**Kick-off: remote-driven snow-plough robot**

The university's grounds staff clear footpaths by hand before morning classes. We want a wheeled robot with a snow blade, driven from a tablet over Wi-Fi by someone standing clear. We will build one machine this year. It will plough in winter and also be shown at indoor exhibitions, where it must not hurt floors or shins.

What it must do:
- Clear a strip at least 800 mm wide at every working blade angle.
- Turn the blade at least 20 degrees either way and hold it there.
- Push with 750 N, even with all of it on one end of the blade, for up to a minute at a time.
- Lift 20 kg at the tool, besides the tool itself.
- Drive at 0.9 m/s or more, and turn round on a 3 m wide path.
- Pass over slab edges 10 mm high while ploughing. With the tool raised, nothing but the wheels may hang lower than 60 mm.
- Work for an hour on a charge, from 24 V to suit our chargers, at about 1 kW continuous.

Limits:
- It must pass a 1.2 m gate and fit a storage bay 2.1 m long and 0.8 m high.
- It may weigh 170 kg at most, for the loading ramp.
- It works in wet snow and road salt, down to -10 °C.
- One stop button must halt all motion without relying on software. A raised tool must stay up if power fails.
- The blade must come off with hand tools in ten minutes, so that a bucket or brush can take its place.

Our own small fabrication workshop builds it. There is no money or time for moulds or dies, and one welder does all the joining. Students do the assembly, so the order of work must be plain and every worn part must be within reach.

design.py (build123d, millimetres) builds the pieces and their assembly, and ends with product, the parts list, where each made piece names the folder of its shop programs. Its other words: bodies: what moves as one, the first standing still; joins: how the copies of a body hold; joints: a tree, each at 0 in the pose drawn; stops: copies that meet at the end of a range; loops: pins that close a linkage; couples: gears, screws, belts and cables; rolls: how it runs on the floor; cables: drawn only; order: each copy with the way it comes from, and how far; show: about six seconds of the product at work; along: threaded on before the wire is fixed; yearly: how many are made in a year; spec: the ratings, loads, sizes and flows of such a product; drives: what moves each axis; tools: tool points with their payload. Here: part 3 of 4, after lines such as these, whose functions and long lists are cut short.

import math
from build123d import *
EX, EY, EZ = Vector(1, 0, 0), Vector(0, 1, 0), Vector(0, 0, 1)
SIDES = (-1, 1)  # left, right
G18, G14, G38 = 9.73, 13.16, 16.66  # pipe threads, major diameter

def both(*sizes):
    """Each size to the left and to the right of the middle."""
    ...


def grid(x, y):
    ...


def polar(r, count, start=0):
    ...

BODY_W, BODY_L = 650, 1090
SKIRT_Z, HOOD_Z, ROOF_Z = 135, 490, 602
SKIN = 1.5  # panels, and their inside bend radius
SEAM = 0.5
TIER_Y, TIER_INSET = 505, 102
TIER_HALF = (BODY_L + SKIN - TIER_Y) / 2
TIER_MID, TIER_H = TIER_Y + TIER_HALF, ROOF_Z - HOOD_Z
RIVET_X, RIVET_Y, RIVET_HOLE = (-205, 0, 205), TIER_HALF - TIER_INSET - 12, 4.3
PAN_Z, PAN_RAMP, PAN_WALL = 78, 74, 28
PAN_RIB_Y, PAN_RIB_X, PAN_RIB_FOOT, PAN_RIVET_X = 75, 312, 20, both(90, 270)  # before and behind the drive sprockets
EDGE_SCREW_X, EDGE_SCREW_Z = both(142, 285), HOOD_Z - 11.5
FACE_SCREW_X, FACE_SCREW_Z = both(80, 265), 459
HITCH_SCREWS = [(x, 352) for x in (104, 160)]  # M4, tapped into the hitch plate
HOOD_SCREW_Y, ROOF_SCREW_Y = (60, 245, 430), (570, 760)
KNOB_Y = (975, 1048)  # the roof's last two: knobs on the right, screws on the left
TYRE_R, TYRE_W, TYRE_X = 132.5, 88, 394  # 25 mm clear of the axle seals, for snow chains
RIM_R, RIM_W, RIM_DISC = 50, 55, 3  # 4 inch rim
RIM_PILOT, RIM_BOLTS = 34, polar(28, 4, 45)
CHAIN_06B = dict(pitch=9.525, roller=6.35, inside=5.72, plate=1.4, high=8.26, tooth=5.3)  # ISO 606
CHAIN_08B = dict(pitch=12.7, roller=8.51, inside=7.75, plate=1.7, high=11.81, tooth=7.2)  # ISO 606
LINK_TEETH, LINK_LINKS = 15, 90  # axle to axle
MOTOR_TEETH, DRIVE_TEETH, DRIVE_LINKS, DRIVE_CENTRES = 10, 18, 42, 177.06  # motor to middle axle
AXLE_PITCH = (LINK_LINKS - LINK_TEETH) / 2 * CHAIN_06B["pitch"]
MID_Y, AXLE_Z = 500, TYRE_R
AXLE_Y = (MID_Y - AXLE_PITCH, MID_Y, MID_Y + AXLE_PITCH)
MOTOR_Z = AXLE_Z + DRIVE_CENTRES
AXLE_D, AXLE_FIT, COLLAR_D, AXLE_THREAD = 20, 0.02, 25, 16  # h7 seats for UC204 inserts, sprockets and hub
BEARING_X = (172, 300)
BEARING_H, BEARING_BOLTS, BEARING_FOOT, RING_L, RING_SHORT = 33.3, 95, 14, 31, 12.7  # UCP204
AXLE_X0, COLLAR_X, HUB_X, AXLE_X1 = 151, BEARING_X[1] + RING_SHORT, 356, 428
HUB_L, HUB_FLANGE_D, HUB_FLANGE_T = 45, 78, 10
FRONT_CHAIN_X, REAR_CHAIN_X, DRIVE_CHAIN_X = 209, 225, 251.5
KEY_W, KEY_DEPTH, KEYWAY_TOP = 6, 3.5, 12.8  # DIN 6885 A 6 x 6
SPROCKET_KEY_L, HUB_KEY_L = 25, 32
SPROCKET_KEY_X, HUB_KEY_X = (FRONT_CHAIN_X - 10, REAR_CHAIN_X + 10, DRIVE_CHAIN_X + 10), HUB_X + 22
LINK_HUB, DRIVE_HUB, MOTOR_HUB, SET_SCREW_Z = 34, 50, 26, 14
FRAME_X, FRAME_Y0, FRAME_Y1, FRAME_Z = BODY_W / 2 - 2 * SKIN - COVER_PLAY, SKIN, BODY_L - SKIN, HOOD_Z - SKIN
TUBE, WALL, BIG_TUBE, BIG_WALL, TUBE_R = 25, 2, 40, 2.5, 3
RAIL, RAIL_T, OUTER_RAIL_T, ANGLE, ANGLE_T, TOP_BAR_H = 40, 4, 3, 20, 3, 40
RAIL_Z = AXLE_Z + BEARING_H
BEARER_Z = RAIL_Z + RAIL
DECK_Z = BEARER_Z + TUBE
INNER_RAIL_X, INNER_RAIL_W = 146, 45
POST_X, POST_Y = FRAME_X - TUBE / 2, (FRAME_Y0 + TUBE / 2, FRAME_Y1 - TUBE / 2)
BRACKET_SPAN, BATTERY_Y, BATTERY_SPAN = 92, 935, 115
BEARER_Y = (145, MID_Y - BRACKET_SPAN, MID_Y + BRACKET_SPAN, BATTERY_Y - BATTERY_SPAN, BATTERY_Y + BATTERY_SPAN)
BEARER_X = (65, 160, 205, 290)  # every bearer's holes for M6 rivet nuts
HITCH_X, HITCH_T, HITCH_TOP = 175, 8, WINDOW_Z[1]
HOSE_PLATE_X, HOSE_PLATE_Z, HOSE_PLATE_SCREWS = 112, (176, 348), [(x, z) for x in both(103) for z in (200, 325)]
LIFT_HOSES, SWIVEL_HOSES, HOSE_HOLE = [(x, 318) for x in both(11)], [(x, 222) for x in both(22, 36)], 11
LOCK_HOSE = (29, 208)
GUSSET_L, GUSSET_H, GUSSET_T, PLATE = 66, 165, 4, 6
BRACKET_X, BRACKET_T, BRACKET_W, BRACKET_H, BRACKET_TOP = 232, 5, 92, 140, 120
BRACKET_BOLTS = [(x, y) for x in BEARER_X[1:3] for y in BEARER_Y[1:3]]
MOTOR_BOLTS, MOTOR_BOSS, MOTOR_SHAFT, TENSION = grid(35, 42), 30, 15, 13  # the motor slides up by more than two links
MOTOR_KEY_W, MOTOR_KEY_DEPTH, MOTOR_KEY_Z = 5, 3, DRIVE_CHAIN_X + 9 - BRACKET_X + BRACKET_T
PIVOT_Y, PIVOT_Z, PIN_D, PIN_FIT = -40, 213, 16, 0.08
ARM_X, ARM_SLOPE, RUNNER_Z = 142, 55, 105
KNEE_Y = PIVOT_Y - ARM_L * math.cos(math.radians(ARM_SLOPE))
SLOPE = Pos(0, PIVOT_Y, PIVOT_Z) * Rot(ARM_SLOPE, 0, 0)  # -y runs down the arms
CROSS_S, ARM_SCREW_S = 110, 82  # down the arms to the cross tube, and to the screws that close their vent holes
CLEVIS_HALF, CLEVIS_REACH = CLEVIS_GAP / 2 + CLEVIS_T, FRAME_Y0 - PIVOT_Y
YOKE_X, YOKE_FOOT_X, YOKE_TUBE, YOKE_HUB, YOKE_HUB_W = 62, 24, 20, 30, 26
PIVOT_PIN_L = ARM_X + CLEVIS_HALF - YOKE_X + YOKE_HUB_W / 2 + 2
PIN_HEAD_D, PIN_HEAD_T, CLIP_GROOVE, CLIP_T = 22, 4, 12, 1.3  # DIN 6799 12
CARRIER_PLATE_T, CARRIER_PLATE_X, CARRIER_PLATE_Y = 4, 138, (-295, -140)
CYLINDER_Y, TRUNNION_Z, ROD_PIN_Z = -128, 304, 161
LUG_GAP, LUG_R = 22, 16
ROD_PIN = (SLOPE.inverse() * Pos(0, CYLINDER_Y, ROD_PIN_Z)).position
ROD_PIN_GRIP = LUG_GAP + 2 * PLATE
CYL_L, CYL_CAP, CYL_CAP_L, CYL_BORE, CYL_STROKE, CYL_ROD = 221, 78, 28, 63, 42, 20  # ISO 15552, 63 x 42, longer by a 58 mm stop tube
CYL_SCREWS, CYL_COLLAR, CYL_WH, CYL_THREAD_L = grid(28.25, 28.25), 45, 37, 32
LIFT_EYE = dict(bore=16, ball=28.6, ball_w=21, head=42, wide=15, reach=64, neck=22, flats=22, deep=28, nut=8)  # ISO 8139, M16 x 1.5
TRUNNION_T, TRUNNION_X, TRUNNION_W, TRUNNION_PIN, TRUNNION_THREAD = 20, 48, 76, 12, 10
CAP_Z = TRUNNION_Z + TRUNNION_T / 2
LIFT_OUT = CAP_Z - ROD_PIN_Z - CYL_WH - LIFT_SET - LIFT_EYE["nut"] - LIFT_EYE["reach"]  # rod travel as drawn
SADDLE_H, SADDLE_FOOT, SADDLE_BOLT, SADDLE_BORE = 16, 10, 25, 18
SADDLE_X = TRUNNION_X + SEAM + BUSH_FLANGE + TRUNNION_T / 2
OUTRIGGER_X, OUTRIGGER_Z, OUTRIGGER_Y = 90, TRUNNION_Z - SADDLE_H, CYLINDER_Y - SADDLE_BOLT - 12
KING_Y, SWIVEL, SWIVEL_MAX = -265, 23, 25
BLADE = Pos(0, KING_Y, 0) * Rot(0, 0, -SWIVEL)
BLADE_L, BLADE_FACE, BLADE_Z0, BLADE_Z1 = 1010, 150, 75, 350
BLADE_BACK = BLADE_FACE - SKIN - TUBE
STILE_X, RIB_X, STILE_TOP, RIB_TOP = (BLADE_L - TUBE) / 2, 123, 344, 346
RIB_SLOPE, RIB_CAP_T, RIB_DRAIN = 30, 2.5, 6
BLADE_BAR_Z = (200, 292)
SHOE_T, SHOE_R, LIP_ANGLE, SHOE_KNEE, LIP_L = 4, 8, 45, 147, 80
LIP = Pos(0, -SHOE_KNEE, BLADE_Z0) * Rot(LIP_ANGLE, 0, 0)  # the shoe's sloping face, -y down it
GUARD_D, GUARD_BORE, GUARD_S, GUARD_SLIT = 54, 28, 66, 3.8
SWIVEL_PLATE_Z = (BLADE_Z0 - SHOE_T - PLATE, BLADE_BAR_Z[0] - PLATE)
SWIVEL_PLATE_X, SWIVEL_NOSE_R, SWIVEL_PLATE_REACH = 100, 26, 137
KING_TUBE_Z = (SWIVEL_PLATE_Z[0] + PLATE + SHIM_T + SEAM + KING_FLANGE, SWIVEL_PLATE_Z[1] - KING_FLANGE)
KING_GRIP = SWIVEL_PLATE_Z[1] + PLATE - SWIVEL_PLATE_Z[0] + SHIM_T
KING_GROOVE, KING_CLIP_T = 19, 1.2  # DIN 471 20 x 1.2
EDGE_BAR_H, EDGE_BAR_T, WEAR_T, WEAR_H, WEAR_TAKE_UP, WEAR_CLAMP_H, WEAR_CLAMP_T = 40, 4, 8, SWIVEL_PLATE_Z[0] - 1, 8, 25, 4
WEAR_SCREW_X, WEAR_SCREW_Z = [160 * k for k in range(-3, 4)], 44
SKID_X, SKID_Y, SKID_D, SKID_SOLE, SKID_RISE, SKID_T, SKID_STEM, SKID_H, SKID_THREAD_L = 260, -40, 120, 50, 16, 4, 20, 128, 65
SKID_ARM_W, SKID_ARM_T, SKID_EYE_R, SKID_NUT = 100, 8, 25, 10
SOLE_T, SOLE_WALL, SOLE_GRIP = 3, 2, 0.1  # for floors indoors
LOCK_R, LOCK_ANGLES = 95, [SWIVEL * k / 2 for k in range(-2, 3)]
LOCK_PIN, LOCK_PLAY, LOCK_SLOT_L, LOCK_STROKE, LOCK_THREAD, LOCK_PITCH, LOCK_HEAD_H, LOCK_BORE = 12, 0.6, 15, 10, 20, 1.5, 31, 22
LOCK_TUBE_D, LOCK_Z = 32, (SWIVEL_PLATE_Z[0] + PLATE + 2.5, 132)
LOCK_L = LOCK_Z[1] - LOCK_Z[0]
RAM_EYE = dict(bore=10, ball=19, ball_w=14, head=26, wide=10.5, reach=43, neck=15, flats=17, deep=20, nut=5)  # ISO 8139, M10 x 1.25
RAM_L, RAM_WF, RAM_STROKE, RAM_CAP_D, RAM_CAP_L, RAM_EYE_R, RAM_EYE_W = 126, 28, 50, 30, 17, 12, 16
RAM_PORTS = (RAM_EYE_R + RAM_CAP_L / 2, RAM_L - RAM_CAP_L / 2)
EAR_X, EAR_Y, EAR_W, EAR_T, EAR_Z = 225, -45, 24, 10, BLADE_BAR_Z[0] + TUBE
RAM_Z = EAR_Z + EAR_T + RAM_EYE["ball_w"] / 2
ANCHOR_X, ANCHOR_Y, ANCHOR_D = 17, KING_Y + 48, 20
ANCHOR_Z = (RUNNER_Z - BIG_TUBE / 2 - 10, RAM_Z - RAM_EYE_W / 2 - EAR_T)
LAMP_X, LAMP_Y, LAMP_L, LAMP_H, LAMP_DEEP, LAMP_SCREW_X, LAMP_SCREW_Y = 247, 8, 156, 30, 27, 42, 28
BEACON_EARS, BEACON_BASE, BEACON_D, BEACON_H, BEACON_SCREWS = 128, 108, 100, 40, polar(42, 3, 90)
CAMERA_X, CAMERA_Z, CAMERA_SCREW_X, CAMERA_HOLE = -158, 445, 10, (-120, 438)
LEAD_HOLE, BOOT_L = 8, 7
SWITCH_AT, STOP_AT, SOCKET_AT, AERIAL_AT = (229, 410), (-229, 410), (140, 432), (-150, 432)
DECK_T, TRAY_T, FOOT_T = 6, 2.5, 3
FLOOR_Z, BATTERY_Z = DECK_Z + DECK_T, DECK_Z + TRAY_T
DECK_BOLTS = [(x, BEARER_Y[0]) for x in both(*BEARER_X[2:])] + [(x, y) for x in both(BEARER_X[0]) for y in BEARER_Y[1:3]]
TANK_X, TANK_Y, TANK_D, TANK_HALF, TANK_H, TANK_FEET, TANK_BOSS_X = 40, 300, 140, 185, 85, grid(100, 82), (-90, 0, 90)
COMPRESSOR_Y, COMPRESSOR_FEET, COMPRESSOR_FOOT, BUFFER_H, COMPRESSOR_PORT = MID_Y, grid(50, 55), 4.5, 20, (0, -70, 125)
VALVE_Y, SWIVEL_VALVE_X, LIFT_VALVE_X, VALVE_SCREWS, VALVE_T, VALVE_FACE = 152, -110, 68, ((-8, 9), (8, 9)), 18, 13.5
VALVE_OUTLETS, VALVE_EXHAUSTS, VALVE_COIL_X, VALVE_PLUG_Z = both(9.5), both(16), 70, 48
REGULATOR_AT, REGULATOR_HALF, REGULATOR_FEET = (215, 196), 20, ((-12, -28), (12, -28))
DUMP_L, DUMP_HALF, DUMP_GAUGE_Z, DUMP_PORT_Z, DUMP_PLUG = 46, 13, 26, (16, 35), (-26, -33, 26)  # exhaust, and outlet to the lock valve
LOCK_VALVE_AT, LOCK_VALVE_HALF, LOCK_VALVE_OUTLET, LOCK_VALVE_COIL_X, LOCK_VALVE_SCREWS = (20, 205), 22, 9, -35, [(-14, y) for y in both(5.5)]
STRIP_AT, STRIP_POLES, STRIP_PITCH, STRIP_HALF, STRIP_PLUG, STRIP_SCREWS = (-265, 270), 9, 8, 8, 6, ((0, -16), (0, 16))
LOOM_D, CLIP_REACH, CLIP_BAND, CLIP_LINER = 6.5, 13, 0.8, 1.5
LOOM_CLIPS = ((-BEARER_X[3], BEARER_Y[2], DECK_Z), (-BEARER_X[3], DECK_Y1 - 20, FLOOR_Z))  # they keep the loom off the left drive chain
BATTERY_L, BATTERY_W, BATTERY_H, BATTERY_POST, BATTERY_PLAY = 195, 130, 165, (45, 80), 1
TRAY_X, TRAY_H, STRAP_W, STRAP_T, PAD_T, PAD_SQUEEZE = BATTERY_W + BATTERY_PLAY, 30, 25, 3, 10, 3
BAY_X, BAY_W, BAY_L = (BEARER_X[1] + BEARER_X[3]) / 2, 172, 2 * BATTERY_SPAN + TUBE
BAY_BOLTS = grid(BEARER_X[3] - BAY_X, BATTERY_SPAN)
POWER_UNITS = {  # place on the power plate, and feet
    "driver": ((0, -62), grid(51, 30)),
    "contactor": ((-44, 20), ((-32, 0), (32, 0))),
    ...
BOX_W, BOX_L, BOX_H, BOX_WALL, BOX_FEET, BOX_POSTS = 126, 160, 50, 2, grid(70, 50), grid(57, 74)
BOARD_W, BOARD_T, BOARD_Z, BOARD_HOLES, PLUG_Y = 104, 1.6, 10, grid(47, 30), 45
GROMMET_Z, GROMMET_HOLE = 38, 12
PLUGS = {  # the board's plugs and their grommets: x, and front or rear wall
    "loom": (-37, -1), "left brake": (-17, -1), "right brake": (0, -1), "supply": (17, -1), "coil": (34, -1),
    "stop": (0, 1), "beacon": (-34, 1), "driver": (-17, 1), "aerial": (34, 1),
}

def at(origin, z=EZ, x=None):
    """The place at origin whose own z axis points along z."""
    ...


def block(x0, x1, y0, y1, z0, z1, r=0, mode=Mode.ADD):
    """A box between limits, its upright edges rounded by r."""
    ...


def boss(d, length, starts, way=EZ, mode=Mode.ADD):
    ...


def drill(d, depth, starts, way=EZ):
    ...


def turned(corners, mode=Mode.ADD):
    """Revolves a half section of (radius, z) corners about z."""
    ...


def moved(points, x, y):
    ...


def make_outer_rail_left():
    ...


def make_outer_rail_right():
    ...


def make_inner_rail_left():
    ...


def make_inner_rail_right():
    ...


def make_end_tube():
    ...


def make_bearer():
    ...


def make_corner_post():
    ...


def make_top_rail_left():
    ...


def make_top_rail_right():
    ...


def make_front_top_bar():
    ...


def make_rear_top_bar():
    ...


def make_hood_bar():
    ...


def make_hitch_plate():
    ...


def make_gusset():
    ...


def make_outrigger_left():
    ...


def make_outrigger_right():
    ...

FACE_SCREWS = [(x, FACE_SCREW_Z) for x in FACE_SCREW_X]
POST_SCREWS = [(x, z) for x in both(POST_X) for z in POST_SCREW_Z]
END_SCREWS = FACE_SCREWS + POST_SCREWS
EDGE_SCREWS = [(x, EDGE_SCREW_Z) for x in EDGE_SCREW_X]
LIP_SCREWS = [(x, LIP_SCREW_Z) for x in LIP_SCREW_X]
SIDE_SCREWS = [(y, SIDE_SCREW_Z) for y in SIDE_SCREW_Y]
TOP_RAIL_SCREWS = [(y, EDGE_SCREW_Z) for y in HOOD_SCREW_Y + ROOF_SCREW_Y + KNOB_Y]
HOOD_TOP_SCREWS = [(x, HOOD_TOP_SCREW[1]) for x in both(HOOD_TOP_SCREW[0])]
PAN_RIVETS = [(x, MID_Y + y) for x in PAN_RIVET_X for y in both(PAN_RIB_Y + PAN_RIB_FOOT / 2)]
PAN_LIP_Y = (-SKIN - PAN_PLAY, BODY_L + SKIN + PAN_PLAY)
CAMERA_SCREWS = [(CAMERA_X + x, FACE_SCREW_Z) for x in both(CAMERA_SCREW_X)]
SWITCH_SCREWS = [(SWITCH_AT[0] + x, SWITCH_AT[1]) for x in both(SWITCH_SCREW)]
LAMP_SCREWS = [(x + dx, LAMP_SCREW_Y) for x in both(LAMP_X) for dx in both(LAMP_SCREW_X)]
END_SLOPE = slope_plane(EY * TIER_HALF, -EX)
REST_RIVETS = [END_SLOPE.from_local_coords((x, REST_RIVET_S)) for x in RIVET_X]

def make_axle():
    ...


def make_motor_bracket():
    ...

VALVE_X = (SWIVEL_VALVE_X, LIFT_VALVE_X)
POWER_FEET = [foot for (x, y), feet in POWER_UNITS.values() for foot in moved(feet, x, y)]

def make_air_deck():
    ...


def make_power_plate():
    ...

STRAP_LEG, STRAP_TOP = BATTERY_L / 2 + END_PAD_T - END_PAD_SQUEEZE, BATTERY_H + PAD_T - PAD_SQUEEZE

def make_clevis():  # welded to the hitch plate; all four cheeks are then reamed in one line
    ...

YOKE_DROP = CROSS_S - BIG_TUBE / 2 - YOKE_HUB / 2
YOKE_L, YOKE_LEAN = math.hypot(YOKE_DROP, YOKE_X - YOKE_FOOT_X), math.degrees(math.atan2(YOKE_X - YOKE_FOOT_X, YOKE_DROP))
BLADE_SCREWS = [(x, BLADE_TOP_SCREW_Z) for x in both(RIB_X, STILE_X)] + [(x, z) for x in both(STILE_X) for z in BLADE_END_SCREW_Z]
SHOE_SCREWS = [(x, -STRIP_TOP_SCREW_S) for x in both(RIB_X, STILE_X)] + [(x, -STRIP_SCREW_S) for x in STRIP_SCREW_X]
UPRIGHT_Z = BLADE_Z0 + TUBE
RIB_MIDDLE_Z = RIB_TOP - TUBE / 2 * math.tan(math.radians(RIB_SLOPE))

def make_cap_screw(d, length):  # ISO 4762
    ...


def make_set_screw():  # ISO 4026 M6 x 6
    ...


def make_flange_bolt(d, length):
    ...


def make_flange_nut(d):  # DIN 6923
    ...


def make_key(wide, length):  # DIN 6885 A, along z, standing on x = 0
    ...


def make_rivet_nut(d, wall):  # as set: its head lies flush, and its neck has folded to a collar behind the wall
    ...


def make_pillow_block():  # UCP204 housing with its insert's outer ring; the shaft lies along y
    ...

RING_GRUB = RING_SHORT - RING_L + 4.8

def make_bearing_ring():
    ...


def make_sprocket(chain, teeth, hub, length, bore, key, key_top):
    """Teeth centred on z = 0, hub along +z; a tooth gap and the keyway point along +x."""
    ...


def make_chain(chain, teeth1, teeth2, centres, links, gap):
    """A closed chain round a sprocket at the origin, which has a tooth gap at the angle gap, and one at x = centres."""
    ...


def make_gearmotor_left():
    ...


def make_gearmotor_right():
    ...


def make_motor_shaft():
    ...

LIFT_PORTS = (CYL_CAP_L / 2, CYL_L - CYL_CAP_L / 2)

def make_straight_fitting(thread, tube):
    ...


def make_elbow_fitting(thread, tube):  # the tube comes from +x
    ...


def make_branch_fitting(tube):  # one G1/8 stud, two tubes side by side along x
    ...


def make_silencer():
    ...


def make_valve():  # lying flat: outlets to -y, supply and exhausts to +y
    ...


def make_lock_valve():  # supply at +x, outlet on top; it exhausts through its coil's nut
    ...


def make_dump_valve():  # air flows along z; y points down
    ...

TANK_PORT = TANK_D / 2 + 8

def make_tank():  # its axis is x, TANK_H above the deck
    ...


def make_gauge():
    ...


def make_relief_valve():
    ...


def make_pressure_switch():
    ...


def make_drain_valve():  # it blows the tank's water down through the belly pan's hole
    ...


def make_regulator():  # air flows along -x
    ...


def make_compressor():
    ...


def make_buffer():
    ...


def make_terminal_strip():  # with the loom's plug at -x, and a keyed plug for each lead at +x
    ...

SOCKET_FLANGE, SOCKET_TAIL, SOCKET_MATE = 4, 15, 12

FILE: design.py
def make_beacon():
    r, base = BEACON_D / 2, BEACON_BASE / 2
    ribs = [corner for z in (14, 20, 26) for corner in ((r + 1, z), (r + 2.5, z + 2), (r + 1, z + 4))]
    with BuildPart() as beacon:
        with BuildSketch():
            SlotOverall(BEACON_EARS, 20)
        extrude(amount=8)
        turned([(0, 0), (base, 0), (base, 11, 2), (r + 1, 11), *ribs, (r + 1, BEACON_H, 6), (0, BEACON_H)])
        drill(8, 20, [(x, y, 12) for x, y in polar(r + 4, 24, 7.5) if abs(x) < r / 2])  # lens flutes, to the front and the rear
        boss(LEAD_HOLE - 0.2, BOOT_L, [(0, 0)], -EZ)  # its keyed M8 plug
        drill(5, 12, BEACON_SCREWS)
    return beacon.part


def make_camera():  # it looks along z; y points up
    with BuildPart() as camera:
        block(-17, 17, -11, 22, 0, 30, 4)
        block(-22, 22, -20, 20, 30, 58, 7)
        chamfer(camera.edges().group_by(Axis.Z)[-1], 2)
        drill(26, 4, [(0, 0, 58)], -EZ)
        boss(12, 3, [(0, 0, 54)])  # lens
        drill(4, 10, [(x, FACE_SCREW_Z - CAMERA_Z) for x in both(CAMERA_SCREW_X)])
    return camera.part


# ---------------------------------------------------------------- where each copy sits, in the order of assembly

PLACES, BODIES, JOINS, ORDER = {}, {"frame": []}, [], []
HAND = {-1: "left", 1: "right"}


def put(name, places, body="frame"):
    """Notes where copies of a piece sit and what they move with, and gives their names."""
    placed = PLACES.setdefault(name, [])
    names = [f"{name}-{len(placed) + k + 1}" for k in range(len(places))]
    placed += places
    BODIES.setdefault(body, []).extend(names)
    return names


def xyz(point):
    return [round(value, 4) for value in Vector(point)]


def step(steps, names, way=None, travel=0, **words):
    steps.append({"put": names, **({"from": xyz(way), "travel": travel} if way else {}), **words})
    return names


def fit(steps, name, places, way=None, travel=0, body="frame", **words):
    return step(steps, put(name, places, body), way, travel, **words)


def screw_in(steps, name, seats, way=EZ, travel=40, body="frame"):
    """Screws, nuts or bushes on these seats, their heads facing the way that they come from."""
    return fit(steps, name, [at(seat, way) for seat in seats], way, travel, body)


def bring(steps, group, built, way=None, travel=0, **words):
    """Brings in what was built aside."""
    steps.append({"group": group, "steps": built})
    step(steps, [f"@{group}"], way, travel, **words)


def join(kind, these, those):
    JOINS.extend([this, that, kind] for this in these for that in those)


def join_pairs(kind, these, those):
    JOINS.extend([this, that, kind] for this, that in zip(these, those))


def axis_of(place, way=EZ):
    return (place * Pos(way)).position - place.position


def point_of(place, *point):
    return (place * Pos(*point)).position


def level(points, z):
    return [(x, y, z) for x, y in points]


def across(points, y):
    return [(x, y, z) for x, z in points]


def weld_frame(steps):
    ends = fit(steps, "End tube", [Pos(0, y, RAIL_Z - TUBE / 2) * Rot(0, 0, turn) for y, turn in zip(POST_Y, (0, 180))])
    hitch = fit(steps, "Hitch plate", [at((0, FRAME_Y0 + HITCH_T, RAIL_Z), -EY, EX)], EZ, 50)
    join("weld", hitch, ends[:1])
    rails, tops, corners = [], [], []
    for side in SIDES:
        posts = fit(steps, "Corner post", [Pos(side * POST_X, y, RAIL_Z) * Rot(0, 0, turn) for y, turn in zip(POST_Y, (0, 180))], EZ, 340)
        inner = fit(steps, f"Inner rail {HAND[side]}", [Pos(side * INNER_RAIL_X, 0, RAIL_Z) * Rot(0, 0, -90 * side)], EZ, 340)
        outer = fit(steps, f"Outer rail {HAND[side]}", [Pos(side * FRAME_X, 0, RAIL_Z) * Rot(0, 0, 90 * side)], EX * side, 60)
        top = fit(steps, f"Top rail {HAND[side]}", [at((side * FRAME_X, 0, FRAME_Z), -EZ, -EY * side)], EZ, 40)
        gusset = fit(steps, "Gusset", [at((side * (INNER_RAIL_X - GUSSET_T / 2) - GUSSET_T / 2, FRAME_Y0 + HITCH_T, RAIL_Z + 2 * RAIL_T), EX, EY)], EZ, 340)
        outrigger = fit(steps, f"Outrigger {HAND[side]}", [at((side * OUTRIGGER_X, 0, OUTRIGGER_Z), -EZ, -EY * side)], -EY, 40)
        clevis = fit(steps, "Clevis", [Pos(side * ARM_X, FRAME_Y0, PIVOT_Z)], -EY, 40)
        join_pairs("weld", posts, ends)
        join("weld", outer + top, posts)
        join("weld", inner, ends + gusset)
        join("weld", hitch, inner + gusset + outrigger + clevis)
        rails, tops, corners = rails + inner + outer, tops + top, corners + [posts]
    bearers = fit(steps, "Bearer", [Pos(0, y, BEARER_Z + TUBE / 2) for y in BEARER_Y], EX, 660)
    front = fit(steps, "Front top bar", [at((0, FRAME_Y0, FRAME_Z), -EZ, -EX)], EZ, 60)
    rear = fit(steps, "Rear top bar", [at((0, FRAME_Y1, FRAME_Z), -EZ, EX)], EZ, 60)
    middle = fit(steps, "Hood bar", [at((0, TIER_Y - 2 * SEAM, FRAME_Z), -EZ, EX)], EZ, 40)
    join("weld", bearers, rails)
    join("weld", middle, tops)
    for posts in corners:
        join_pairs("weld", front + rear, posts)


def fit_rivet_nuts(steps):
    """They go in once the frame is coated."""
    for y, way in ((FRAME_Y0, -EY), (FRAME_Y1, EY)):
        screw_in(steps, "Tube nut M5", across(POST_SCREWS + LIP_SCREWS, y), way)
        screw_in(steps, "Angle nut M5", across(FACE_SCREWS + EDGE_SCREWS, y), way)
    for side in SIDES:
        screw_in(steps, "Angle nut M5", [(side * FRAME_X, y, z) for y, z in TOP_RAIL_SCREWS], EX * side)
    screw_in(steps, "Angle nut M5", level(HOOD_TOP_SCREWS, FRAME_Z))
    bays = [bolt for x in both(BAY_X) for bolt in moved(BAY_BOLTS, x, BATTERY_Y)]
    brackets = [(side * x, y) for side in SIDES for x, y in BRACKET_BOLTS]
    straps = moved(grid(BEARER_X[0], BATTERY_SPAN), 0, BATTERY_Y)
    nuts = screw_in(steps, "Tube nut M6", level(DECK_BOLTS + brackets + bays + straps + [LOOM_CLIPS[0][:2]], DECK_Z))
    join("stake", nuts[-1:], ["Bearer-3"])


STATIONS = [(side, y, f"{HAND[side]} {row} wheel") for side in SIDES for y, row in zip(AXLE_Y, ("front", "middle", "rear"))]
SPROCKETS, CHAINS, TYRES = {}, {}, {}


def station(side, y):
    """An axle's own frame: z outward from the robot's middle, x through its keys."""
    return at((0, y, AXLE_Z), EX * side, EZ if y == MID_Y else -EZ)


def set_screw(steps, hub, shaft_d, z, body):
    fit(steps, "Set screw", [hub * at((0, shaft_d / 2 + 6, z), EY)], axis_of(hub, EY), 30, body)


def fit_axle(steps, side, y, body):
    frame, inboard, bench = station(side, y), -EX * side, []

    def bearing(x):
        ring = frame * Pos(0, 0, x)
        step(bench, put("Pillow block", [at((side * x, y, RAIL_Z), -EZ, EY * side)]) + put("Bearing ring", [ring], body), inboard, 190)
        set_screw(bench, ring, AXLE_D - AXLE_FIT, RING_GRUB, body)

    def sprocket(name, x, key_x, turn=0):
        hub = frame * Pos(0, 0, x) * Rot(turn, 0, 0)
        fit(bench, "Sprocket key", [frame * Pos(AXLE_D / 2 - KEY_DEPTH, 0, key_x)], axis_of(frame, EX), 50, body)
        SPROCKETS[body, x], = fit(bench, name, [hub], inboard, 140, body)
        set_screw(bench, hub, AXLE_D - AXLE_FIT, SET_SCREW_Z, body)

    fit(bench, "Axle", [frame * Pos(0, 0, AXLE_X0)], body=body)
    bearing(BEARING_X[1])
    if y == MID_Y:
        sprocket("Drive sprocket", DRIVE_CHAIN_X, SPROCKET_KEY_X[2])
    if y >= MID_Y:
        sprocket("Link sprocket", REAR_CHAIN_X, SPROCKET_KEY_X[1])
    if y <= MID_Y:
        sprocket("Link sprocket", FRONT_CHAIN_X, SPROCKET_KEY_X[0], 180)
    bearing(BEARING_X[0])
    bring(steps, f"{body} axle", bench, -EZ, 100)
    holes = [(side * x, y + dy, t) for x, t in zip(BEARING_X, (RAIL_T, OUTER_RAIL_T)) for dy in both(BEARING_BOLTS / 2)]
    screw_in(steps, "Bolt M10x30", [(u, v, RAIL_Z - BEARING_FOOT) for u, v, _ in holes], -EZ, 70)
    fit(steps, "Flange nut M10", [Pos(u, v, RAIL_Z + t) for u, v, t in holes], path=[xyz(EZ * 14), xyz(-EY * 15), xyz(EZ * 30)])


def motor_frame(side):
    return at((side * (BRACKET_X - BRACKET_T), MID_Y, MOTOR_Z), EX * side, EZ)


def fit_motor(steps, side):
    frame, outboard, body = motor_frame(side), EX * side, f"{HAND[side]} motor"
    hub = frame * Pos(0, 0, DRIVE_CHAIN_X - BRACKET_X + BRACKET_T)
    fit(steps, "Motor bracket", [Pos(side * BRACKET_X, MID_Y, DECK_Z) * Rot(0, 0, 90 - 90 * side)], outboard, 200)
    screw_in(steps, "Bolt M6x20", [(side * x, y, DECK_Z + BRACKET_T) for x, y in BRACKET_BOLTS])
    step(steps, put(f"Gearmotor {HAND[side]}", [frame]) + put("Motor shaft", [frame], body), path=[xyz(-outboard * 55), xyz(EY * 250), xyz(EZ * 260)])
    screw_in(steps, "Bolt M8x16", [point_of(frame, x, y, BRACKET_T) for x, y in MOTOR_BOLTS], outboard)
    fit(steps, "Motor key", [frame * Pos(MOTOR_SHAFT / 2 - MOTOR_KEY_DEPTH, 0, MOTOR_KEY_Z)], EZ, 60, body)
    SPROCKETS[body, DRIVE_CHAIN_X], = fit(steps, "Motor sprocket", [hub], outboard, 80, body)
    set_screw(steps, hub, MOTOR_SHAFT, SET_SCREW_Z, body)
    for name, x, toward in (("Link chain", FRONT_CHAIN_X, -EY), ("Link chain", REAR_CHAIN_X, EY), ("Drive chain", DRIVE_CHAIN_X, EZ)):
        CHAINS[side, x], = fit(steps, name, [at((side * x, MID_Y, AXLE_Z), -EX if toward == -EY else EX, toward)], in_place="wound")  # closed by its joining link


TANK = Pos(TANK_X, TANK_Y, FLOOR_Z + TANK_H)
COMPRESSOR = Pos(0, COMPRESSOR_Y, FLOOR_Z + BUFFER_H)
REGULATOR = Pos(*REGULATOR_AT, FLOOR_Z)
SWIVEL_VALVE, LIFT_VALVE = (Pos(x, VALVE_Y, FLOOR_Z) for x in VALVE_X)
DUMP_VALVE = REGULATOR * at((-REGULATOR_HALF, 0, TANK_H), -EX, EY)
LOCK_VALVE = Pos(*LOCK_VALVE_AT, FLOOR_Z)
STRIP = Pos(*STRIP_AT, FLOOR_Z)
PORTS = {  # where a fitting screws in; an elbow's tube comes from its x
    "compressor": COMPRESSOR * at(COMPRESSOR_PORT, -EY, -EX),
    "tank in": TANK * at((-TANK_HALF, 0, 0), -EX, EY),
    "tank out": TANK * at((TANK_HALF, 0, 0), EX, -EY),
    "regulator in": REGULATOR * at((REGULATOR_HALF, 0, TANK_H), EX, EY),
    "dump out": DUMP_VALVE * Pos(0, 0, DUMP_L),
    "dump to lock": DUMP_VALVE * at((0, DUMP_HALF, DUMP_PORT_Z[1]), EY, EZ),
    "lock valve in": LOCK_VALVE * at((LOCK_VALVE_HALF, 0, VALVE_T / 2), EX, EZ),
    "lock valve out": LOCK_VALVE * at((LOCK_VALVE_OUTLET, 0, VALVE_T), EZ, -EY),
    "swivel valve": SWIVEL_VALVE * at((0, VALVE_FACE, VALVE_T / 2), EY, EZ),
    "lift valve": LIFT_VALVE * at((0, VALVE_FACE, VALVE_T / 2), EY, EZ),
}
OUTLETS = [at((x, -VALVE_FACE, VALVE_T / 2), -EY, EX) for x in VALVE_OUTLETS]


def fitting(steps, name, port, body="frame"):
    return fit(steps, name, [port], axis_of(port), 15, body)


def fit_air_deck(steps):
    deck, tank, regulator, lock = [], [], [], []
    fit(deck, "Air deck", [Pos(0, 0, DECK_Z)])
    fit(tank, "Air tank", [TANK])
    for name, x in zip(("Pressure switch", "Pressure gauge", "Relief valve"), TANK_BOSS_X):
        fitting(tank, name, TANK * Pos(x, 0, TANK_PORT))
    fitting(tank, "Drain valve", TANK * at((0, 0, -TANK_PORT), -EZ, EX))
    fitting(tank, "Check valve", PORTS["tank in"])
    fitting(tank, "Elbow fitting 8", PORTS["tank out"])
    bring(deck, "air tank", tank, EZ, 40)
    screw_in(deck, "Bolt M6x10", level(moved(TANK_FEET, TANK_X, TANK_Y), FLOOR_Z + FOOT_T))
    feet = moved(COMPRESSOR_FEET, 0, COMPRESSOR_Y)
    screw_in(deck, "Rubber buffer", level(feet, FLOOR_Z))
    screw_in(deck, "Flange nut M6", level(feet, DECK_Z), -EZ)
    fit(deck, "Compressor", [COMPRESSOR], EZ, 200)
    screw_in(deck, "Bolt M6x10", level(feet, FLOOR_Z + BUFFER_H + COMPRESSOR_FOOT))
    fitting(deck, "Elbow fitting 8", PORTS["compressor"])
    for name, valve, outlet in (("swivel valve", SWIVEL_VALVE, "Branch fitting 4"), ("lift valve", LIFT_VALVE, "Straight fitting 8")):
        bench = []
        fit(bench, "Solenoid valve", [valve])
        fitting(bench, "Throttle elbow", PORTS[name])
        screw_in(bench, "Throttle silencer", [point_of(valve, x, VALVE_FACE, VALVE_T / 2) for x in VALVE_EXHAUSTS], EY)
        fit(bench, outlet, [valve * port for port in OUTLETS], -EY, 15)
        bring(deck, name, bench, EZ, 220)
        screw_in(deck, "Cap screw M3x25", [point_of(valve, x, y, VALVE_T) for x, y in VALVE_SCREWS])
    fit(lock, "Lock valve", [LOCK_VALVE])
    for port in ("lock valve in", "lock valve out"):
        fitting(lock, "Elbow fitting 4", PORTS[port])
    bring(deck, "lock valve", lock, EZ, 220)
    screw_in(deck, "Cap screw M3x25", [point_of(LOCK_VALVE, x, y, VALVE_T) for x, y in LOCK_VALVE_SCREWS])
    fit(regulator, "Filter regulator", [REGULATOR])
    fitting(regulator, "Elbow fitting 8", PORTS["regulator in"])
    fitting(regulator, "Dump valve", DUMP_VALVE)
    fitting(regulator, "Pressure gauge", DUMP_VALVE * at((0, -DUMP_HALF, DUMP_GAUGE_Z), -EY, -EZ))
    fitting(regulator, "Throttle silencer", DUMP_VALVE * at((0, DUMP_HALF, DUMP_PORT_Z[0]), EY))
    fitting(regulator, "Elbow fitting 4", PORTS["dump to lock"])
    fitting(regulator, "Branch fitting 8", PORTS["dump out"])
    fit(deck, "Terminal strip", [STRIP], EZ, 40)
    screw_in(deck, "Cap screw M2.5x12", [point_of(STRIP, x, y, 8) for x, y in STRIP_SCREWS])
    bring(deck, "regulator", regulator, EZ, 220)
    screw_in(deck, "Cap screw M4x8", [point_of(REGULATOR, x, y, FOOT_T) for x, y in REGULATOR_FEET], travel=220)
    bring(steps, "air deck", deck, path=[xyz(EZ * 5), xyz(EX * 660)])
    screw_in(steps, "Bolt M6x20", level(DECK_BOLTS, FLOOR_Z), travel=280)


POWER_BAY, CONTROL_BAY = (Pos(side * BAY_X, BATTERY_Y, FLOOR_Z) for side in (1, -1))
UNIT = {name: POWER_BAY * Pos(*place) for name, (place, _) in POWER_UNITS.items()}

def fit_electrics(steps):
    power, control = [], []
    fit(power, "Power plate", [POWER_BAY * Pos(0, 0, -DECK_T)])
    for name, unit in zip(("Motor driver", "Contactor", "Fuse block", "Main fuse", "Motor breaker", "Motor breaker", "Precharge resistor", "Bypass diode"), UNIT.values()):
        fit(power, name, [unit], EZ, 80)
    screw_in(power, "Cap screw M4x8", [point_of(POWER_BAY, x, y, FOOT_T) for x, y in POWER_FEET])
    fit(control, "Control plate", [CONTROL_BAY * Pos(0, 0, -DECK_T)])
    fit(control, "Control box", [CONTROL_BAY], EZ, 20)
    screw_in(control, "Cap screw M4x8", [point_of(CONTROL_BAY, x, y, FOOT_T) for x, y in BOX_FEET])
    fit(control, "Control board", [CONTROL_BAY * Pos(0, 0, BOARD_Z)], EZ, 60)
    screw_in(control, "Box screw", [point_of(CONTROL_BAY, x, y, BOARD_Z + BOARD_T) for x, y in BOARD_HOLES], travel=60)
    for name, bench, bay, side in (("power plate", power, POWER_BAY, 1), ("control plate", control, CONTROL_BAY, -1)):
        bring(steps, name, bench, EX * side, 200)
        screw_in(steps, "Bolt M6x20", [point_of(bay, x, y, 0) for x, y in BAY_BOLTS])
    grommets = [CONTROL_BAY * at((x, wall * BOX_L / 2, GROMMET_Z), EY * wall) for x, wall in PLUGS.values()]
    fit(steps, "Box grommet", grommets, EZ, 30)  # each comes on its lead, which is plugged in now
    fit(steps, "Control lid", [CONTROL_BAY * Pos(0, 0, BOX_H)], EZ, 20)
    screw_in(steps, "Box screw", [point_of(CONTROL_BAY, x, y, BOX_H + BOX_WALL) for x, y in BOX_POSTS])
    for seat, bolt in zip(LOOM_CLIPS, ("Bolt M6x20", "Bolt M6x10")):
        fit(steps, "Loom clip", [Pos(seat)], EZ, 40)
        screw_in(steps, bolt, [Vector(seat) + EZ * 2 * CLIP_BAND])
    fit(steps, "Battery tray", [Pos(0, BATTERY_Y, DECK_Z)], EZ, 280)
    for side in SIDES:
        seat, strap = Pos(side * BEARER_X[0], BATTERY_Y, BATTERY_Z), []
        fit(steps, "Battery", [seat * Rot(0, 0, 90 - 90 * side)], EZ, 280)
        band = fit(strap, "Battery strap", [seat])
        join("glue", band, fit(strap, "Battery pad", [seat * Pos(0, 0, BATTERY_H - PAD_SQUEEZE)], -EZ, 180))
        for end in SIDES:
            join("glue", band, fit(strap, "Battery end pad", [seat * at((0, end * STRAP_LEG, BATTERY_H / 2), -EY * end, EX)], -EY * end, 20))
        bring(steps, f"{HAND[side]} battery strap", strap, EZ, 280)
        screw_in(steps, "Bolt M6x20", [point_of(seat, 0, y, STRAP_T) for y in both(BATTERY_SPAN)])


def rear_panel_place(spot, y):
    return at((spot[0], y, spot[1]), EY, -EX)


MAIN_SWITCH, STOP_CONTACTS = (rear_panel_place(spot, FRAME_Y1) for spot in (SWITCH_AT, STOP_AT))
SOCKET, AERIAL = (rear_panel_place(spot, BODY_L) for spot in (SOCKET_AT, AERIAL_AT))
CAMERA = at((CAMERA_X, 0, CAMERA_Z), -EY, EX)


def fit_panels(steps):
    rear, hoses, pan = [], [], []
    for side in SIDES:
        face = side * (FRAME_X + SKIN)
        fit(steps, "Side panel", [at((min(face, side * FRAME_X), 0, 0), EX, EY)], EX * side, 120)
        screw_in(steps, "Short panel screw", [(face, y, z) for y, z in SIDE_SCREWS], EX * side)
    back = FRAME_Y0 + HITCH_T + SKIN
    fit(hoses, "Hose plate", [at((0, back, 0), -EY, EX)])
    screw_in(hoses, "Hose grommet", across(LIFT_HOSES, back), EY)
    screw_in(hoses, "Panel grommet", across([*SWIVEL_HOSES, LOCK_HOSE], back), EY)
    bring(steps, "hose plate", hoses, path=[xyz(EY * 30), xyz(EZ * 330)])
    fit(steps, "Hose plate screw", [at(seat, EY) for seat in across(HOSE_PLATE_SCREWS, back)], path=[xyz(EY * 30), xyz(EZ * 330)])
    fit(steps, "Front panel", [at((0, SKIN, 0), -EY, EX)], -EY, 180)
    screw_in(steps, "Panel screw", across(END_SCREWS, 0), -EY)
    screw_in(steps, "Short panel screw", across(HITCH_SCREWS, 0), -EY)
    screw_in(steps, "Panel grommet", across([CAMERA_HOLE], 0), -EY)
    fit(steps, "Camera", [CAMERA], -EY, 180)
    screw_in(steps, "Cap screw M4x12", across(CAMERA_SCREWS, FRAME_Y0 + ANGLE_T), EY)
    fit(rear, "Rear panel", [at((0, BODY_L, 0), -EY, EX)])
    fit(rear, "Main switch", [MAIN_SWITCH], -EY, 40)
    screw_in(rear, "Panel screw", across(SWITCH_SCREWS, BODY_L), EY)
    fit(rear, "Stop button", [rear_panel_place(STOP_AT, BODY_L)], EY, 40)
    fit(rear, "Stop contacts", [STOP_CONTACTS], -EY, 40)
    fit(rear, "Charge socket", [SOCKET], EY, 40)
    screw_in(rear, "Socket nut", across([SOCKET_AT], FRAME_Y1), -EY)
    screw_in(rear, "Socket cap", across([SOCKET_AT], BODY_L + SOCKET_FLANGE), EY)
    fit(rear, "Aerial", [AERIAL], EY, 40)
    screw_in(rear, "Aerial nut", across([AERIAL_AT], FRAME_Y1), -EY)
    bring(steps, "rear panel", rear, EY, 60)
    screw_in(steps, "Panel screw", across(END_SCREWS, BODY_L), EY)
    fit(pan, "Belly pan", [Pos()])
    fit(pan, "Pan rib", [Pos(0, MID_Y + end * PAN_RIB_Y, PAN_Z + SKIN) * Rot(0, 0, 90 - 90 * end) for end in SIDES], EZ, 40)
    screw_in(pan, "Rivet", level(PAN_RIVETS, PAN_Z), -EZ)
    bring(steps, "belly pan", pan, -EZ, 100)
    for end, y in zip(SIDES, PAN_LIP_Y):
        screw_in(steps, "Cover screw", across(LIP_SCREWS, y), EY * end)


def fit_wheel(steps, side, y, body):
    frame, outboard = station(side, y), EX * side
    seal = fit(steps, "Axle seal", [frame * Pos(0, 0, FRAME_X + SKIN)], outboard, 120, body)
    join("press", seal, [f"Axle-{len(PLACES['Axle seal'])}"])
    fit(steps, "Hub key", [frame * Pos(AXLE_D / 2 - KEY_DEPTH, 0, HUB_KEY_X)], axis_of(frame, EX), 60, body)
    fit(steps, "Hub", [frame * Pos(0, 0, HUB_X)], outboard, 90, body)
    fit(steps, "Axle washer", [frame * Pos(0, 0, HUB_X + HUB_L)], outboard, 50, body)
    fit(steps, "Axle nut", [frame * Pos(0, 0, HUB_X + HUB_L + 3)], outboard, 50, body)
    TYRES[body], = put("Tyre", [at((side * TYRE_X, y, AXLE_Z), EX, -EZ)], body)
    step(steps, [TYRES[body]] + put("Rim", [frame * Pos(0, 0, TYRE_X)], body), outboard, 100)
    screw_in(steps, "Bolt M8x12", [point_of(frame, u, v, TYRE_X + RIM_DISC / 2) for u, v in RIM_BOLTS], outboard, 60, body)


def pin_in(steps, name, clip, place, grip, clip_t, body, travel, shim=None):
    """A headed pin, and the clip in its groove."""
    fit(steps, name, [place], axis_of(place), travel, body)
    if shim:
        fit(steps, shim, [place * Pos(0, 0, -grip)], -axis_of(place), 25, body)
    way = axis_of(place, -EX if clip == "E-clip" else -EZ)
    fit(steps, clip, [place * Pos(0, 0, -grip - 0.45 - clip_t)], way, 25, body)


PIVOT, TRUNNION, ROD_EYE, KINGPIN_FOOT = Vector(0, PIVOT_Y, PIVOT_Z), Vector(0, CYLINDER_Y, TRUNNION_Z), Vector(0, CYLINDER_Y, ROD_PIN_Z), Vector(0, KING_Y, 0)

LOCK = Pos(0, KING_Y - LOCK_R, LOCK_Z[1])
LOCK_PORT = LOCK * at((0, 0, LOCK_HEAD_H), EZ, EX + EY)


def fit_carrier(steps):
    bench, up, down, body = [], axis_of(SLOPE), axis_of(SLOPE, -EY), "carrier"
    cross = fit(bench, "Cross tube", [SLOPE * Pos(0, -CROSS_S, 0)], body=body)
    runners = []
    for side in SIDES:
        half = SLOPE * Rot(0, 90 - 90 * side, 0)
        arm = fit(bench, "Arm", [SLOPE * Pos(side * ARM_X, 0, 0)], EX * side, 50, body)
        runner = fit(bench, f"Runner {HAND[side]}", [Pos(side * ARM_X, KNEE_Y, RUNNER_Z)], EX * side, 50, body)
        pivot = fit(bench, "Pivot block", [SLOPE * Pos(side * ARM_X, 0, 0)], -down, 50, body)
        leg = fit(bench, "Yoke leg", [half * Pos((YOKE_X + YOKE_FOOT_X) / 2, -(YOKE_HUB + YOKE_DROP) / 2) * Rot(0, 0, -YOKE_LEAN)], up, 50, body)
        hub = fit(bench, "Yoke hub", [SLOPE * Pos(side * YOKE_X, 0, 0)], -down, 50, body)
        lug = fit(bench, "Rod lug", [SLOPE * at(ROD_PIN + EX * (side * (LUG_GAP + PLATE) - PLATE) / 2, EX, EY)], up, 50, body)
        join("weld", cross, arm + leg + lug)
        join("weld", arm, runner + pivot)
        join("weld", leg, hub)
        runners += runner
    plates = fit(bench, "Carrier plate", [Pos(0, KING_Y, RUNNER_Z - CARRIER_PLATE_T / 2 + z) for z in both((BIG_TUBE + CARRIER_PLATE_T) / 2)], -EY, 210, body)
    tube = fit(bench, "Kingpin tube", [Pos(0, KING_Y, KING_TUBE_Z[0])], EZ, 170, body)
    post = fit(bench, "Anchor post", [Pos(0, ANCHOR_Y, ANCHOR_Z[0])], EZ, 170, body)
    lock = fit(bench, "Lock tube", [LOCK * Pos(0, 0, -LOCK_L)], EZ, 170, body)
    join("weld", plates, runners + tube + post + lock)
    join("weld", post, fit(bench, "Anchor head", [Pos(0, ANCHOR_Y, ANCHOR_Z[1])], EZ, 30, body))
    for z, way in zip(KING_TUBE_Z, (-EZ, EZ)):
        join("press", tube, screw_in(bench, "Kingpin bush", [(0, KING_Y, z)], way, body=body))
    for k, side in enumerate(SIDES, 1):
        join("press", [f"Yoke hub-{k}"], screw_in(bench, "Pivot bush", [PIVOT + EX * side * (YOKE_X + YOKE_HUB_W / 2)], EX * side, 20, body))
        for end in SIDES:
            join("press", [f"Pivot block-{k}"], screw_in(bench, "Pivot bush", [PIVOT + EX * (side * ARM_X + end * BIG_TUBE / 2)], EX * end, 20, body))
    for end in SIDES:
        screw_in(bench, "Short panel screw", [point_of(SLOPE, x + end * BIG_TUBE / 2, -ARM_SCREW_S, 0) for x in both(ARM_X)], EX * end, 20, body)
    step(bench, put("Lock cylinder", [LOCK], body) + put("Lock pin", [LOCK], "lock"), EZ, 80)
    fitting(bench, "Elbow fitting 4", LOCK_PORT, body)
    bring(steps, "carrier", bench, -EY, 200)
    for side in SIDES:
        pin_in(steps, "Pivot pin", "E-clip", at(PIVOT + EX * side * (ARM_X + CLEVIS_HALF), EX * side, EY), 2 * CLEVIS_HALF, CLIP_T, "frame", PIVOT_PIN_L + 10)


LIFT_CYLINDER = Pos(0, CYLINDER_Y, CAP_Z)
LIFT_FITTINGS = [LIFT_CYLINDER * at((0, CYL_CAP / 2, z), EY, EX) for z in LIFT_PORTS]


def fit_lift_cylinder(steps):
    bench, body = [], "lift barrel"
    step(bench, put("Lift cylinder", [LIFT_CYLINDER], body) + put("Lift rod", [LIFT_CYLINDER * Pos(0, 0, -LIFT_OUT)], "lift rod"))
    fit(bench, "Trunnion plate", [Pos(TRUNNION)], -EZ, 130, body)
    screw_in(bench, "Cap screw M8x35", level(moved(CYL_SCREWS, 0, CYLINDER_Y), TRUNNION_Z - TRUNNION_T / 2), -EZ, 110, body)
    fitting(bench, "Lift check valve", LIFT_FITTINGS[0], body)
    fitting(bench, "Breather", LIFT_FITTINGS[1], body)
    for side in SIDES:
        way, saddle = EX * side, []
        fitting(bench, "Port plug", LIFT_CYLINDER * at((side * CYL_CAP / 2, 0, LIFT_PORTS[1]), way), body)
        join("press", fit(saddle, "Trunnion block", [at(TRUNNION + way * SADDLE_X, EX, EY)]), screw_in(saddle, "Trunnion bush", [TRUNNION + way * (SADDLE_X - TRUNNION_T / 2)], -way))
        bring(bench, f"{HAND[side]} trunnion block", saddle, way, 40)
        screw_in(bench, "Trunnion screw", [TRUNNION + way * TRUNNION_X], way, 50, body)
    fit(bench, "Lift rod nut", [Pos(ROD_EYE + EZ * LIFT_EYE["reach"])], -EZ, 50, "lift rod")
    step(bench, put("Lift rod eye", [Pos(ROD_EYE) * Rot(180, 0, 0)], "lift rod") + put("Lift eye ball", [at(ROD_EYE, EX)], "carrier"), -EZ, 50)
    bring(steps, "lift cylinder", bench, EZ, 360)
    holes = moved(grid(SADDLE_X, SADDLE_BOLT), 0, CYLINDER_Y)
    screw_in(steps, "Bolt M8x25", level(holes, OUTRIGGER_Z + SADDLE_FOOT))
    screw_in(steps, "Flange nut M8", level(holes, OUTRIGGER_Z - RAIL_T), -EZ, 20)
    pin_in(steps, "Rod pin", "E-clip", at(ROD_EYE + EX * ROD_PIN_GRIP / 2, EX, EY), ROD_PIN_GRIP, CLIP_T, "carrier", ROD_PIN_GRIP + 10)


def fit_blade(steps):
    bench, body = [], "blade"
    y, forward, along, face = -BLADE_BACK - TUBE / 2, axis_of(BLADE, -EY), axis_of(BLADE, EX), axis_of(BLADE * LIP)
    sill = fit(bench, "Blade sill", [BLADE * Pos(0, y, BLADE_Z0 + TUBE / 2)], body=body)
    ribs = fit(bench, "Blade rib", [BLADE * Pos(x, y, UPRIGHT_Z) for x in both(RIB_X)], EZ, 30, body)
    stiles = fit(bench, "Blade stile", [BLADE * Pos(x, y, UPRIGHT_Z) for x in both(STILE_X)], EZ, 30, body)
    middles = fit(bench, "Blade middle bar", [BLADE * Pos(0, y, z + TUBE / 2) for z in BLADE_BAR_Z], forward, 40, body)
    join("weld", sill, ribs + stiles)
    join("weld", middles, ribs)
    for side, rib, stile in zip(SIDES, ribs, stiles):
        wings = fit(bench, "Blade wing bar", [BLADE * Pos(side * (RIB_X + STILE_X) / 2, y, z + TUBE / 2) for z in BLADE_BAR_Z], forward, 40, body)
        join("weld", wings, [rib, stile])
        join("weld", wings[:1], fit(bench, "Cylinder ear", [BLADE * Pos(side * EAR_X, EAR_Y, EAR_Z)], -forward, 40, body))
    shoe = fit(bench, "Blade shoe", [BLADE], -EZ, 30, body)
    join("weld", shoe, sill)
    plates = fit(bench, "Swivel plate", [BLADE * Pos(0, 0, z) for z in SWIVEL_PLATE_Z], -forward, 40, body)
    join_pairs("weld", shoe + middles, plates)
    upright = lambda behind, z=0: BLADE * at((0, behind - SWIVEL_PLATE_REACH, z), -EY, EX)
    join("weld", shoe + plates[:1], fit(bench, "Edge bar", [upright(0)], -EZ, 50, body))
    join("weld", sill, fit(bench, "Skid arm", [BLADE * Pos(x, SKID_Y, UPRIGHT_Z) for x in both(SKID_X)], -forward, 40, body))
    join_pairs("weld", ribs, fit(bench, "Rib cap", [BLADE * Pos(x, y, RIB_MIDDLE_Z) * Rot(-RIB_SLOPE, 0, 0) for x in both(RIB_X)], EZ, 30, body))
    join_pairs("weld", stiles, fit(bench, "Stile cap", [BLADE * Pos(x, y, STILE_TOP) for x in both(STILE_X)], EZ, 30, body))
    screw_in(bench, "Tube nut M5", [point_of(BLADE, x, SKIN - BLADE_FACE, z) for x, z in BLADE_SCREWS], forward, body=body)
    fit(bench, "Blade strip", [BLADE * LIP], face, 30, body)
    screw_in(bench, "Short panel screw", [point_of(BLADE * LIP, u, v, SKIN) for u, v in SHOE_SCREWS], face, body=body)
    fit(bench, "Blade skin", [BLADE * at((0, SKIN - BLADE_FACE, 0), -EY, EX)], forward, 100, body)
    screw_in(bench, "Panel screw", [point_of(BLADE, x, -BLADE_FACE, z) for x, z in BLADE_SCREWS], forward, body=body)
    fit(bench, "Edge guard", [BLADE * LIP * Pos(0, -GUARD_S, (SKIN - SHOE_T) / 2)], axis_of(BLADE * LIP, -EY), 60, body)
    fit(bench, "Wear strip", [upright(WEAR_T)], -EZ, 70, body)
    fit(bench, "Wear clamp", [upright(WEAR_T + WEAR_CLAMP_T, WEAR_SCREW_Z)], -forward, 30, body)
    screw_in(bench, "Cover screw", [point_of(upright(WEAR_T + WEAR_CLAMP_T), x, WEAR_SCREW_Z) for x in WEAR_SCREW_X], -forward, body=body)
    for side in SIDES:  # two nuts clamp each skid to its arm at the height that is set
        foot, skid = BLADE * Pos(side * SKID_X, SKID_Y, 0), []
        dish = fit(skid, "Skid shoe", [foot * Pos(0, 0, SOLE_T)], body=body)
        fit(skid, "Skid nut", [foot * Pos(0, 0, UPRIGHT_Z - SKID_NUT)], EZ, 50, body)
        bring(bench, f"{HAND[side]} skid", skid, -EZ, 60)
        fit(bench, "Skid nut", [foot * Pos(0, 0, UPRIGHT_Z + SKID_ARM_T)], EZ, 30, body)
        join("press", dish, fit(bench, "Skid sole", [foot], -EZ, 40, body))
    bring(steps, "blade", bench, forward, 250, aside={"Lock pin-1": xyz(EZ * LOCK_STROKE)})
    fit(steps, "Kingpin shim", [BLADE * Pos(0, 0, SWIVEL_PLATE_Z[0] + PLATE)], along, 200, body)
    pin_in(steps, "Kingpin", "Circlip", BLADE * Pos(0, 0, SWIVEL_PLATE_Z[1] + PLATE), KING_GRIP, KING_CLIP_T, body, KING_GRIP + 10, "Kingpin shim")


RAM_ANCHOR = {side: Vector(side * ANCHOR_X, ANCHOR_Y, RAM_Z) for side in SIDES}
RAM_TIP = {side: point_of(BLADE, side * EAR_X, EAR_Y, RAM_Z) for side in SIDES}
RAM = {side: at(RAM_ANCHOR[side], RAM_TIP[side] - RAM_ANCHOR[side], -EZ) for side in SIDES}
RAM_OUT = {side: (RAM_TIP[side] - RAM_ANCHOR[side]).length - RAM_L - RAM_WF - RAM_EYE["nut"] - RAM_EYE["reach"] for side in SIDES}  # rod travel as drawn
RAM_ELBOWS = {side: [RAM[side] * at((RAM_CAP_D / 2, 0, z), EX, EY * side) for z in RAM_PORTS] for side in SIDES}


def fit_swivel_cylinder(steps, side):
    bench, barrel, rod = [], f"{HAND[side]} swivel barrel", f"{HAND[side]} swivel rod"
    out, way = RAM[side] * Pos(0, 0, RAM_OUT[side]), axis_of(RAM[side])
    eye = out * Pos(0, 0, RAM_L + RAM_WF + RAM_EYE["nut"] + RAM_EYE["reach"])
    step(bench, put("Swivel cylinder", [RAM[side]], barrel) + put("Swivel rod", [out], rod))
    fit(bench, "Elbow fitting 4", RAM_ELBOWS[side], -EZ, 15, barrel)
    fit(bench, "Swivel rod nut", [out * Pos(0, 0, RAM_L + RAM_WF)], way, 40, rod)
    step(bench, put("Swivel rod eye", [eye], rod) + put("Swivel eye ball", [Pos(RAM_TIP[side])], "blade"), way, 40)
    bring(steps, f"{HAND[side]} swivel cylinder", bench, path=[xyz(EZ * 40), xyz(EZ * 360)])
    screw_in(steps, "Anchor screw", [RAM_ANCHOR[side] - EZ * RAM_EYE_W / 2], body="carrier")
    screw_in(steps, "Bolt M10x25", [RAM_TIP[side] + EZ * RAM_EYE["ball_w"] / 2], body="blade")


TIER, BEACON = Pos(0, TIER_MID, HOOD_Z), Pos(0, TIER_MID, ROOF_Z)


def fit_covers(steps):
    hood, roof = [], []
    fit(hood, "Hood", [Pos(0, 0, HOOD_Z)])
    for x in both(LAMP_X):
        lamp, lens = (put(name, [Pos(x, LAMP_Y, HOOD_Z)]) for name in ("Lamp", "Lamp lens"))
        step(hood, lamp + lens, EZ, 30)
        join("glue", lamp, lens)  # bonded in by the lamp's maker
    screw_in(hood, "Panel screw", level(LAMP_SCREWS, HOOD_Z - SKIN), -EZ)
    bring(steps, "hood", hood, EZ, 180)
    screw_in(steps, "Cover screw", across(EDGE_SCREWS, -SKIN), -EY)
    screw_in(steps, "Panel screw", level(HOOD_TOP_SCREWS, HOOD_Z))
    top = fit(roof, "Roof", [TIER])
    front = fit(roof, "Tier front", [TIER * Rot(0, 0, 180)], -EY, 150)
    rear = fit(roof, "Tier end", [TIER], EY, 150)
    screw_in(roof, "Rivet", [point_of(BEACON, x, y) for x in RIVET_X for y in both(RIVET_Y)])
    fit(roof, "Tier rest", [TIER], -END_SLOPE.z_dir, 60)
    screw_in(roof, "Rivet", [point_of(TIER, *hole) for hole in REST_RIVETS], END_SLOPE.z_dir)
    for turn, (side, end) in enumerate(((1, 1), (-1, 1), (-1, -1), (1, -1))):
        bead = fit(roof, "Hip seal", [TIER * Pos(side * BODY_W / 2, end * TIER_HALF, 0) * Rot(0, 0, 90 * turn)], in_place="poured")
        join("glue", bead, top + (rear if end > 0 else front))
    fit(roof, "Beacon", [BEACON], EZ, 30)
    screw_in(roof, "Panel screw", [point_of(BEACON, x, y, -SKIN) for x, y in BEACON_SCREWS], -EZ)
    bring(steps, "upper tier", roof, EZ, 100)
    screw_in(steps, "Cover screw", across(EDGE_SCREWS, BODY_L + SKIN), EY)
    for side in SIDES:
        seats = lambda ys: [(side * BODY_W / 2, y, EDGE_SCREW_Z) for y in ys]
        screw_in(steps, "Cover screw", seats(HOOD_SCREW_Y + ROOF_SCREW_Y), EX * side)
        screw_in(steps, "Lid knob" if side > 0 else "Cover screw", seats(KNOB_Y), EX * side)


weld_frame(ORDER)
fit_rivet_nuts(ORDER)
for wheel in STATIONS:
    fit_axle(ORDER, *wheel)
fit_air_deck(ORDER)
for hand in SIDES:
    fit_motor(ORDER, hand)
fit_electrics(ORDER)
fit_panels(ORDER)
for wheel in STATIONS:
    fit_wheel(ORDER, *wheel)
fit_carrier(ORDER)
fit_lift_cylinder(ORDER)
fit_blade(ORDER)
for hand in SIDES:
    fit_swivel_cylinder(ORDER, hand)
fit_covers(ORDER)


def copies(name, piece):
    return [place * piece for place in PLACES[name]]


if __name__ == "__main__":
    assembly = Compound(children=[
        *copies("End tube", make_end_tube()),  # End tube
        *copies("Hitch plate", make_hitch_plate()),  # Hitch plate
        *copies("Corner post", make_corner_post()),  # Corner post
        *copies("Inner rail left", make_inner_rail_left()),  # Inner rail left
        *copies("Outer rail left", make_outer_rail_left()),  # Outer rail left
        *copies("Top rail left", make_top_rail_left()),  # Top rail left
        *copies("Gusset", make_gusset()),  # Gusset
        *copies("Outrigger left", make_outrigger_left()),  # Outrigger left
        *copies("Clevis", make_clevis()),  # Clevis
        *copies("Inner rail right", make_inner_rail_right()),  # Inner rail right
        *copies("Outer rail right", make_outer_rail_right()),  # Outer rail right
        *copies("Top rail right", make_top_rail_right()),  # Top rail right
        *copies("Outrigger right", make_outrigger_right()),  # Outrigger right
        *copies("Bearer", make_bearer()),  # Bearer
        *copies("Front top bar", make_front_top_bar()),  # Front top bar
        *copies("Rear top bar", make_rear_top_bar()),  # Rear top bar
        *copies("Hood bar", make_hood_bar()),  # Hood bar
        *copies("Tube nut M5", make_rivet_nut(5, WALL)),  # Tube nut M5
        *copies("Angle nut M5", make_rivet_nut(5, ANGLE_T)),  # Angle nut M5
        *copies("Tube nut M6", make_rivet_nut(6, WALL)),  # Tube nut M6
        *copies("Axle", make_axle()),  # Axle
        *copies("Pillow block", make_pillow_block()),  # Pillow block
        *copies("Bearing ring", make_bearing_ring()),  # Bearing ring
        *copies("Set screw", make_set_screw()),  # Set screw
        *copies("Sprocket key", make_key(KEY_W, SPROCKET_KEY_L)),  # Sprocket key
        *copies("Link sprocket", make_sprocket(CHAIN_06B, LINK_TEETH, LINK_HUB, 25, AXLE_D, KEY_W, KEYWAY_TOP)),  # Link sprocket
        *copies("Bolt M10x30", make_flange_bolt(10, 30)),  # Bolt M10x30
        *copies("Flange nut M10", make_flange_nut(10)),  # Flange nut M10
        *copies("Drive sprocket", make_sprocket(CHAIN_08B, DRIVE_TEETH, DRIVE_HUB, 28, AXLE_D, KEY_W, KEYWAY_TOP)),  # Drive sprocket
        *copies("Air deck", make_air_deck()),  # Air deck
        *copies("Air tank", make_tank()),  # Air tank
        *copies("Pressure switch", make_pressure_switch()),  # Pressure switch
        *copies("Pressure gauge", make_gauge()),  # Pressure gauge
        *copies("Relief valve", make_relief_valve()),  # Relief valve
        *copies("Drain valve", make_drain_valve()),  # Drain valve
        *copies("Check valve", make_elbow_fitting(G18, 8)),  # Check valve
        *copies("Elbow fitting 8", make_elbow_fitting(G18, 8)),  # Elbow fitting 8
        *copies("Bolt M6x10", make_flange_bolt(6, 10)),  # Bolt M6x10
        *copies("Rubber buffer", make_buffer()),  # Rubber buffer
        *copies("Flange nut M6", make_flange_nut(6)),  # Flange nut M6
        *copies("Compressor", make_compressor()),  # Compressor
        *copies("Solenoid valve", make_valve()),  # Solenoid valve
        *copies("Throttle elbow", make_elbow_fitting(G18, 8)),  # Throttle elbow
        *copies("Throttle silencer", make_silencer()),  # Throttle silencer
        *copies("Branch fitting 4", make_branch_fitting(4)),  # Branch fitting 4
        *copies("Cap screw M3x25", make_cap_screw(3, 25)),  # Cap screw M3x25
        *copies("Straight fitting 8", make_straight_fitting(G18, 8)),  # Straight fitting 8
        *copies("Lock valve", make_lock_valve()),  # Lock valve
        *copies("Filter regulator", make_regulator()),  # Filter regulator
        *copies("Dump valve", make_dump_valve()),  # Dump valve
        *copies("Branch fitting 8", make_branch_fitting(8)),  # Branch fitting 8
        *copies("Terminal strip", make_terminal_strip()),  # Terminal strip
        *copies("Cap screw M2.5x12", make_cap_screw(2.5, 12)),  # Cap screw M2.5x12
        *copies("Cap screw M4x8", make_cap_screw(4, 8)),  # Cap screw M4x8
        *copies("Bolt M6x20", make_flange_bolt(6, 20)),  # Bolt M6x20
        *copies("Motor bracket", make_motor_bracket()),  # Motor bracket
        *copies("Gearmotor left", make_gearmotor_left()),  # Gearmotor left
        *copies("Motor shaft", make_motor_shaft()),  # Motor shaft
        *copies("Bolt M8x16", make_flange_bolt(8, 16)),  # Bolt M8x16
        *copies("Motor key", make_key(MOTOR_KEY_W, SPROCKET_KEY_L)),  # Motor key
        *copies("Motor sprocket", make_sprocket(CHAIN_08B, MOTOR_TEETH, MOTOR_HUB, 25, MOTOR_SHAFT, MOTOR_KEY_W, 9.8)),  # Motor sprocket
        *copies("Link chain", make_chain(CHAIN_06B, LINK_TEETH, LINK_TEETH, AXLE_PITCH, LINK_LINKS, 90)),  # Link chain
        *copies("Drive chain", make_chain(CHAIN_08B, DRIVE_TEETH, MOTOR_TEETH, DRIVE_CENTRES, DRIVE_LINKS, 0)),  # Drive chain
        *copies("Gearmotor right", make_gearmotor_right()),  # Gearmotor right
        *copies("Power plate", make_power_plate()),  # Power plate
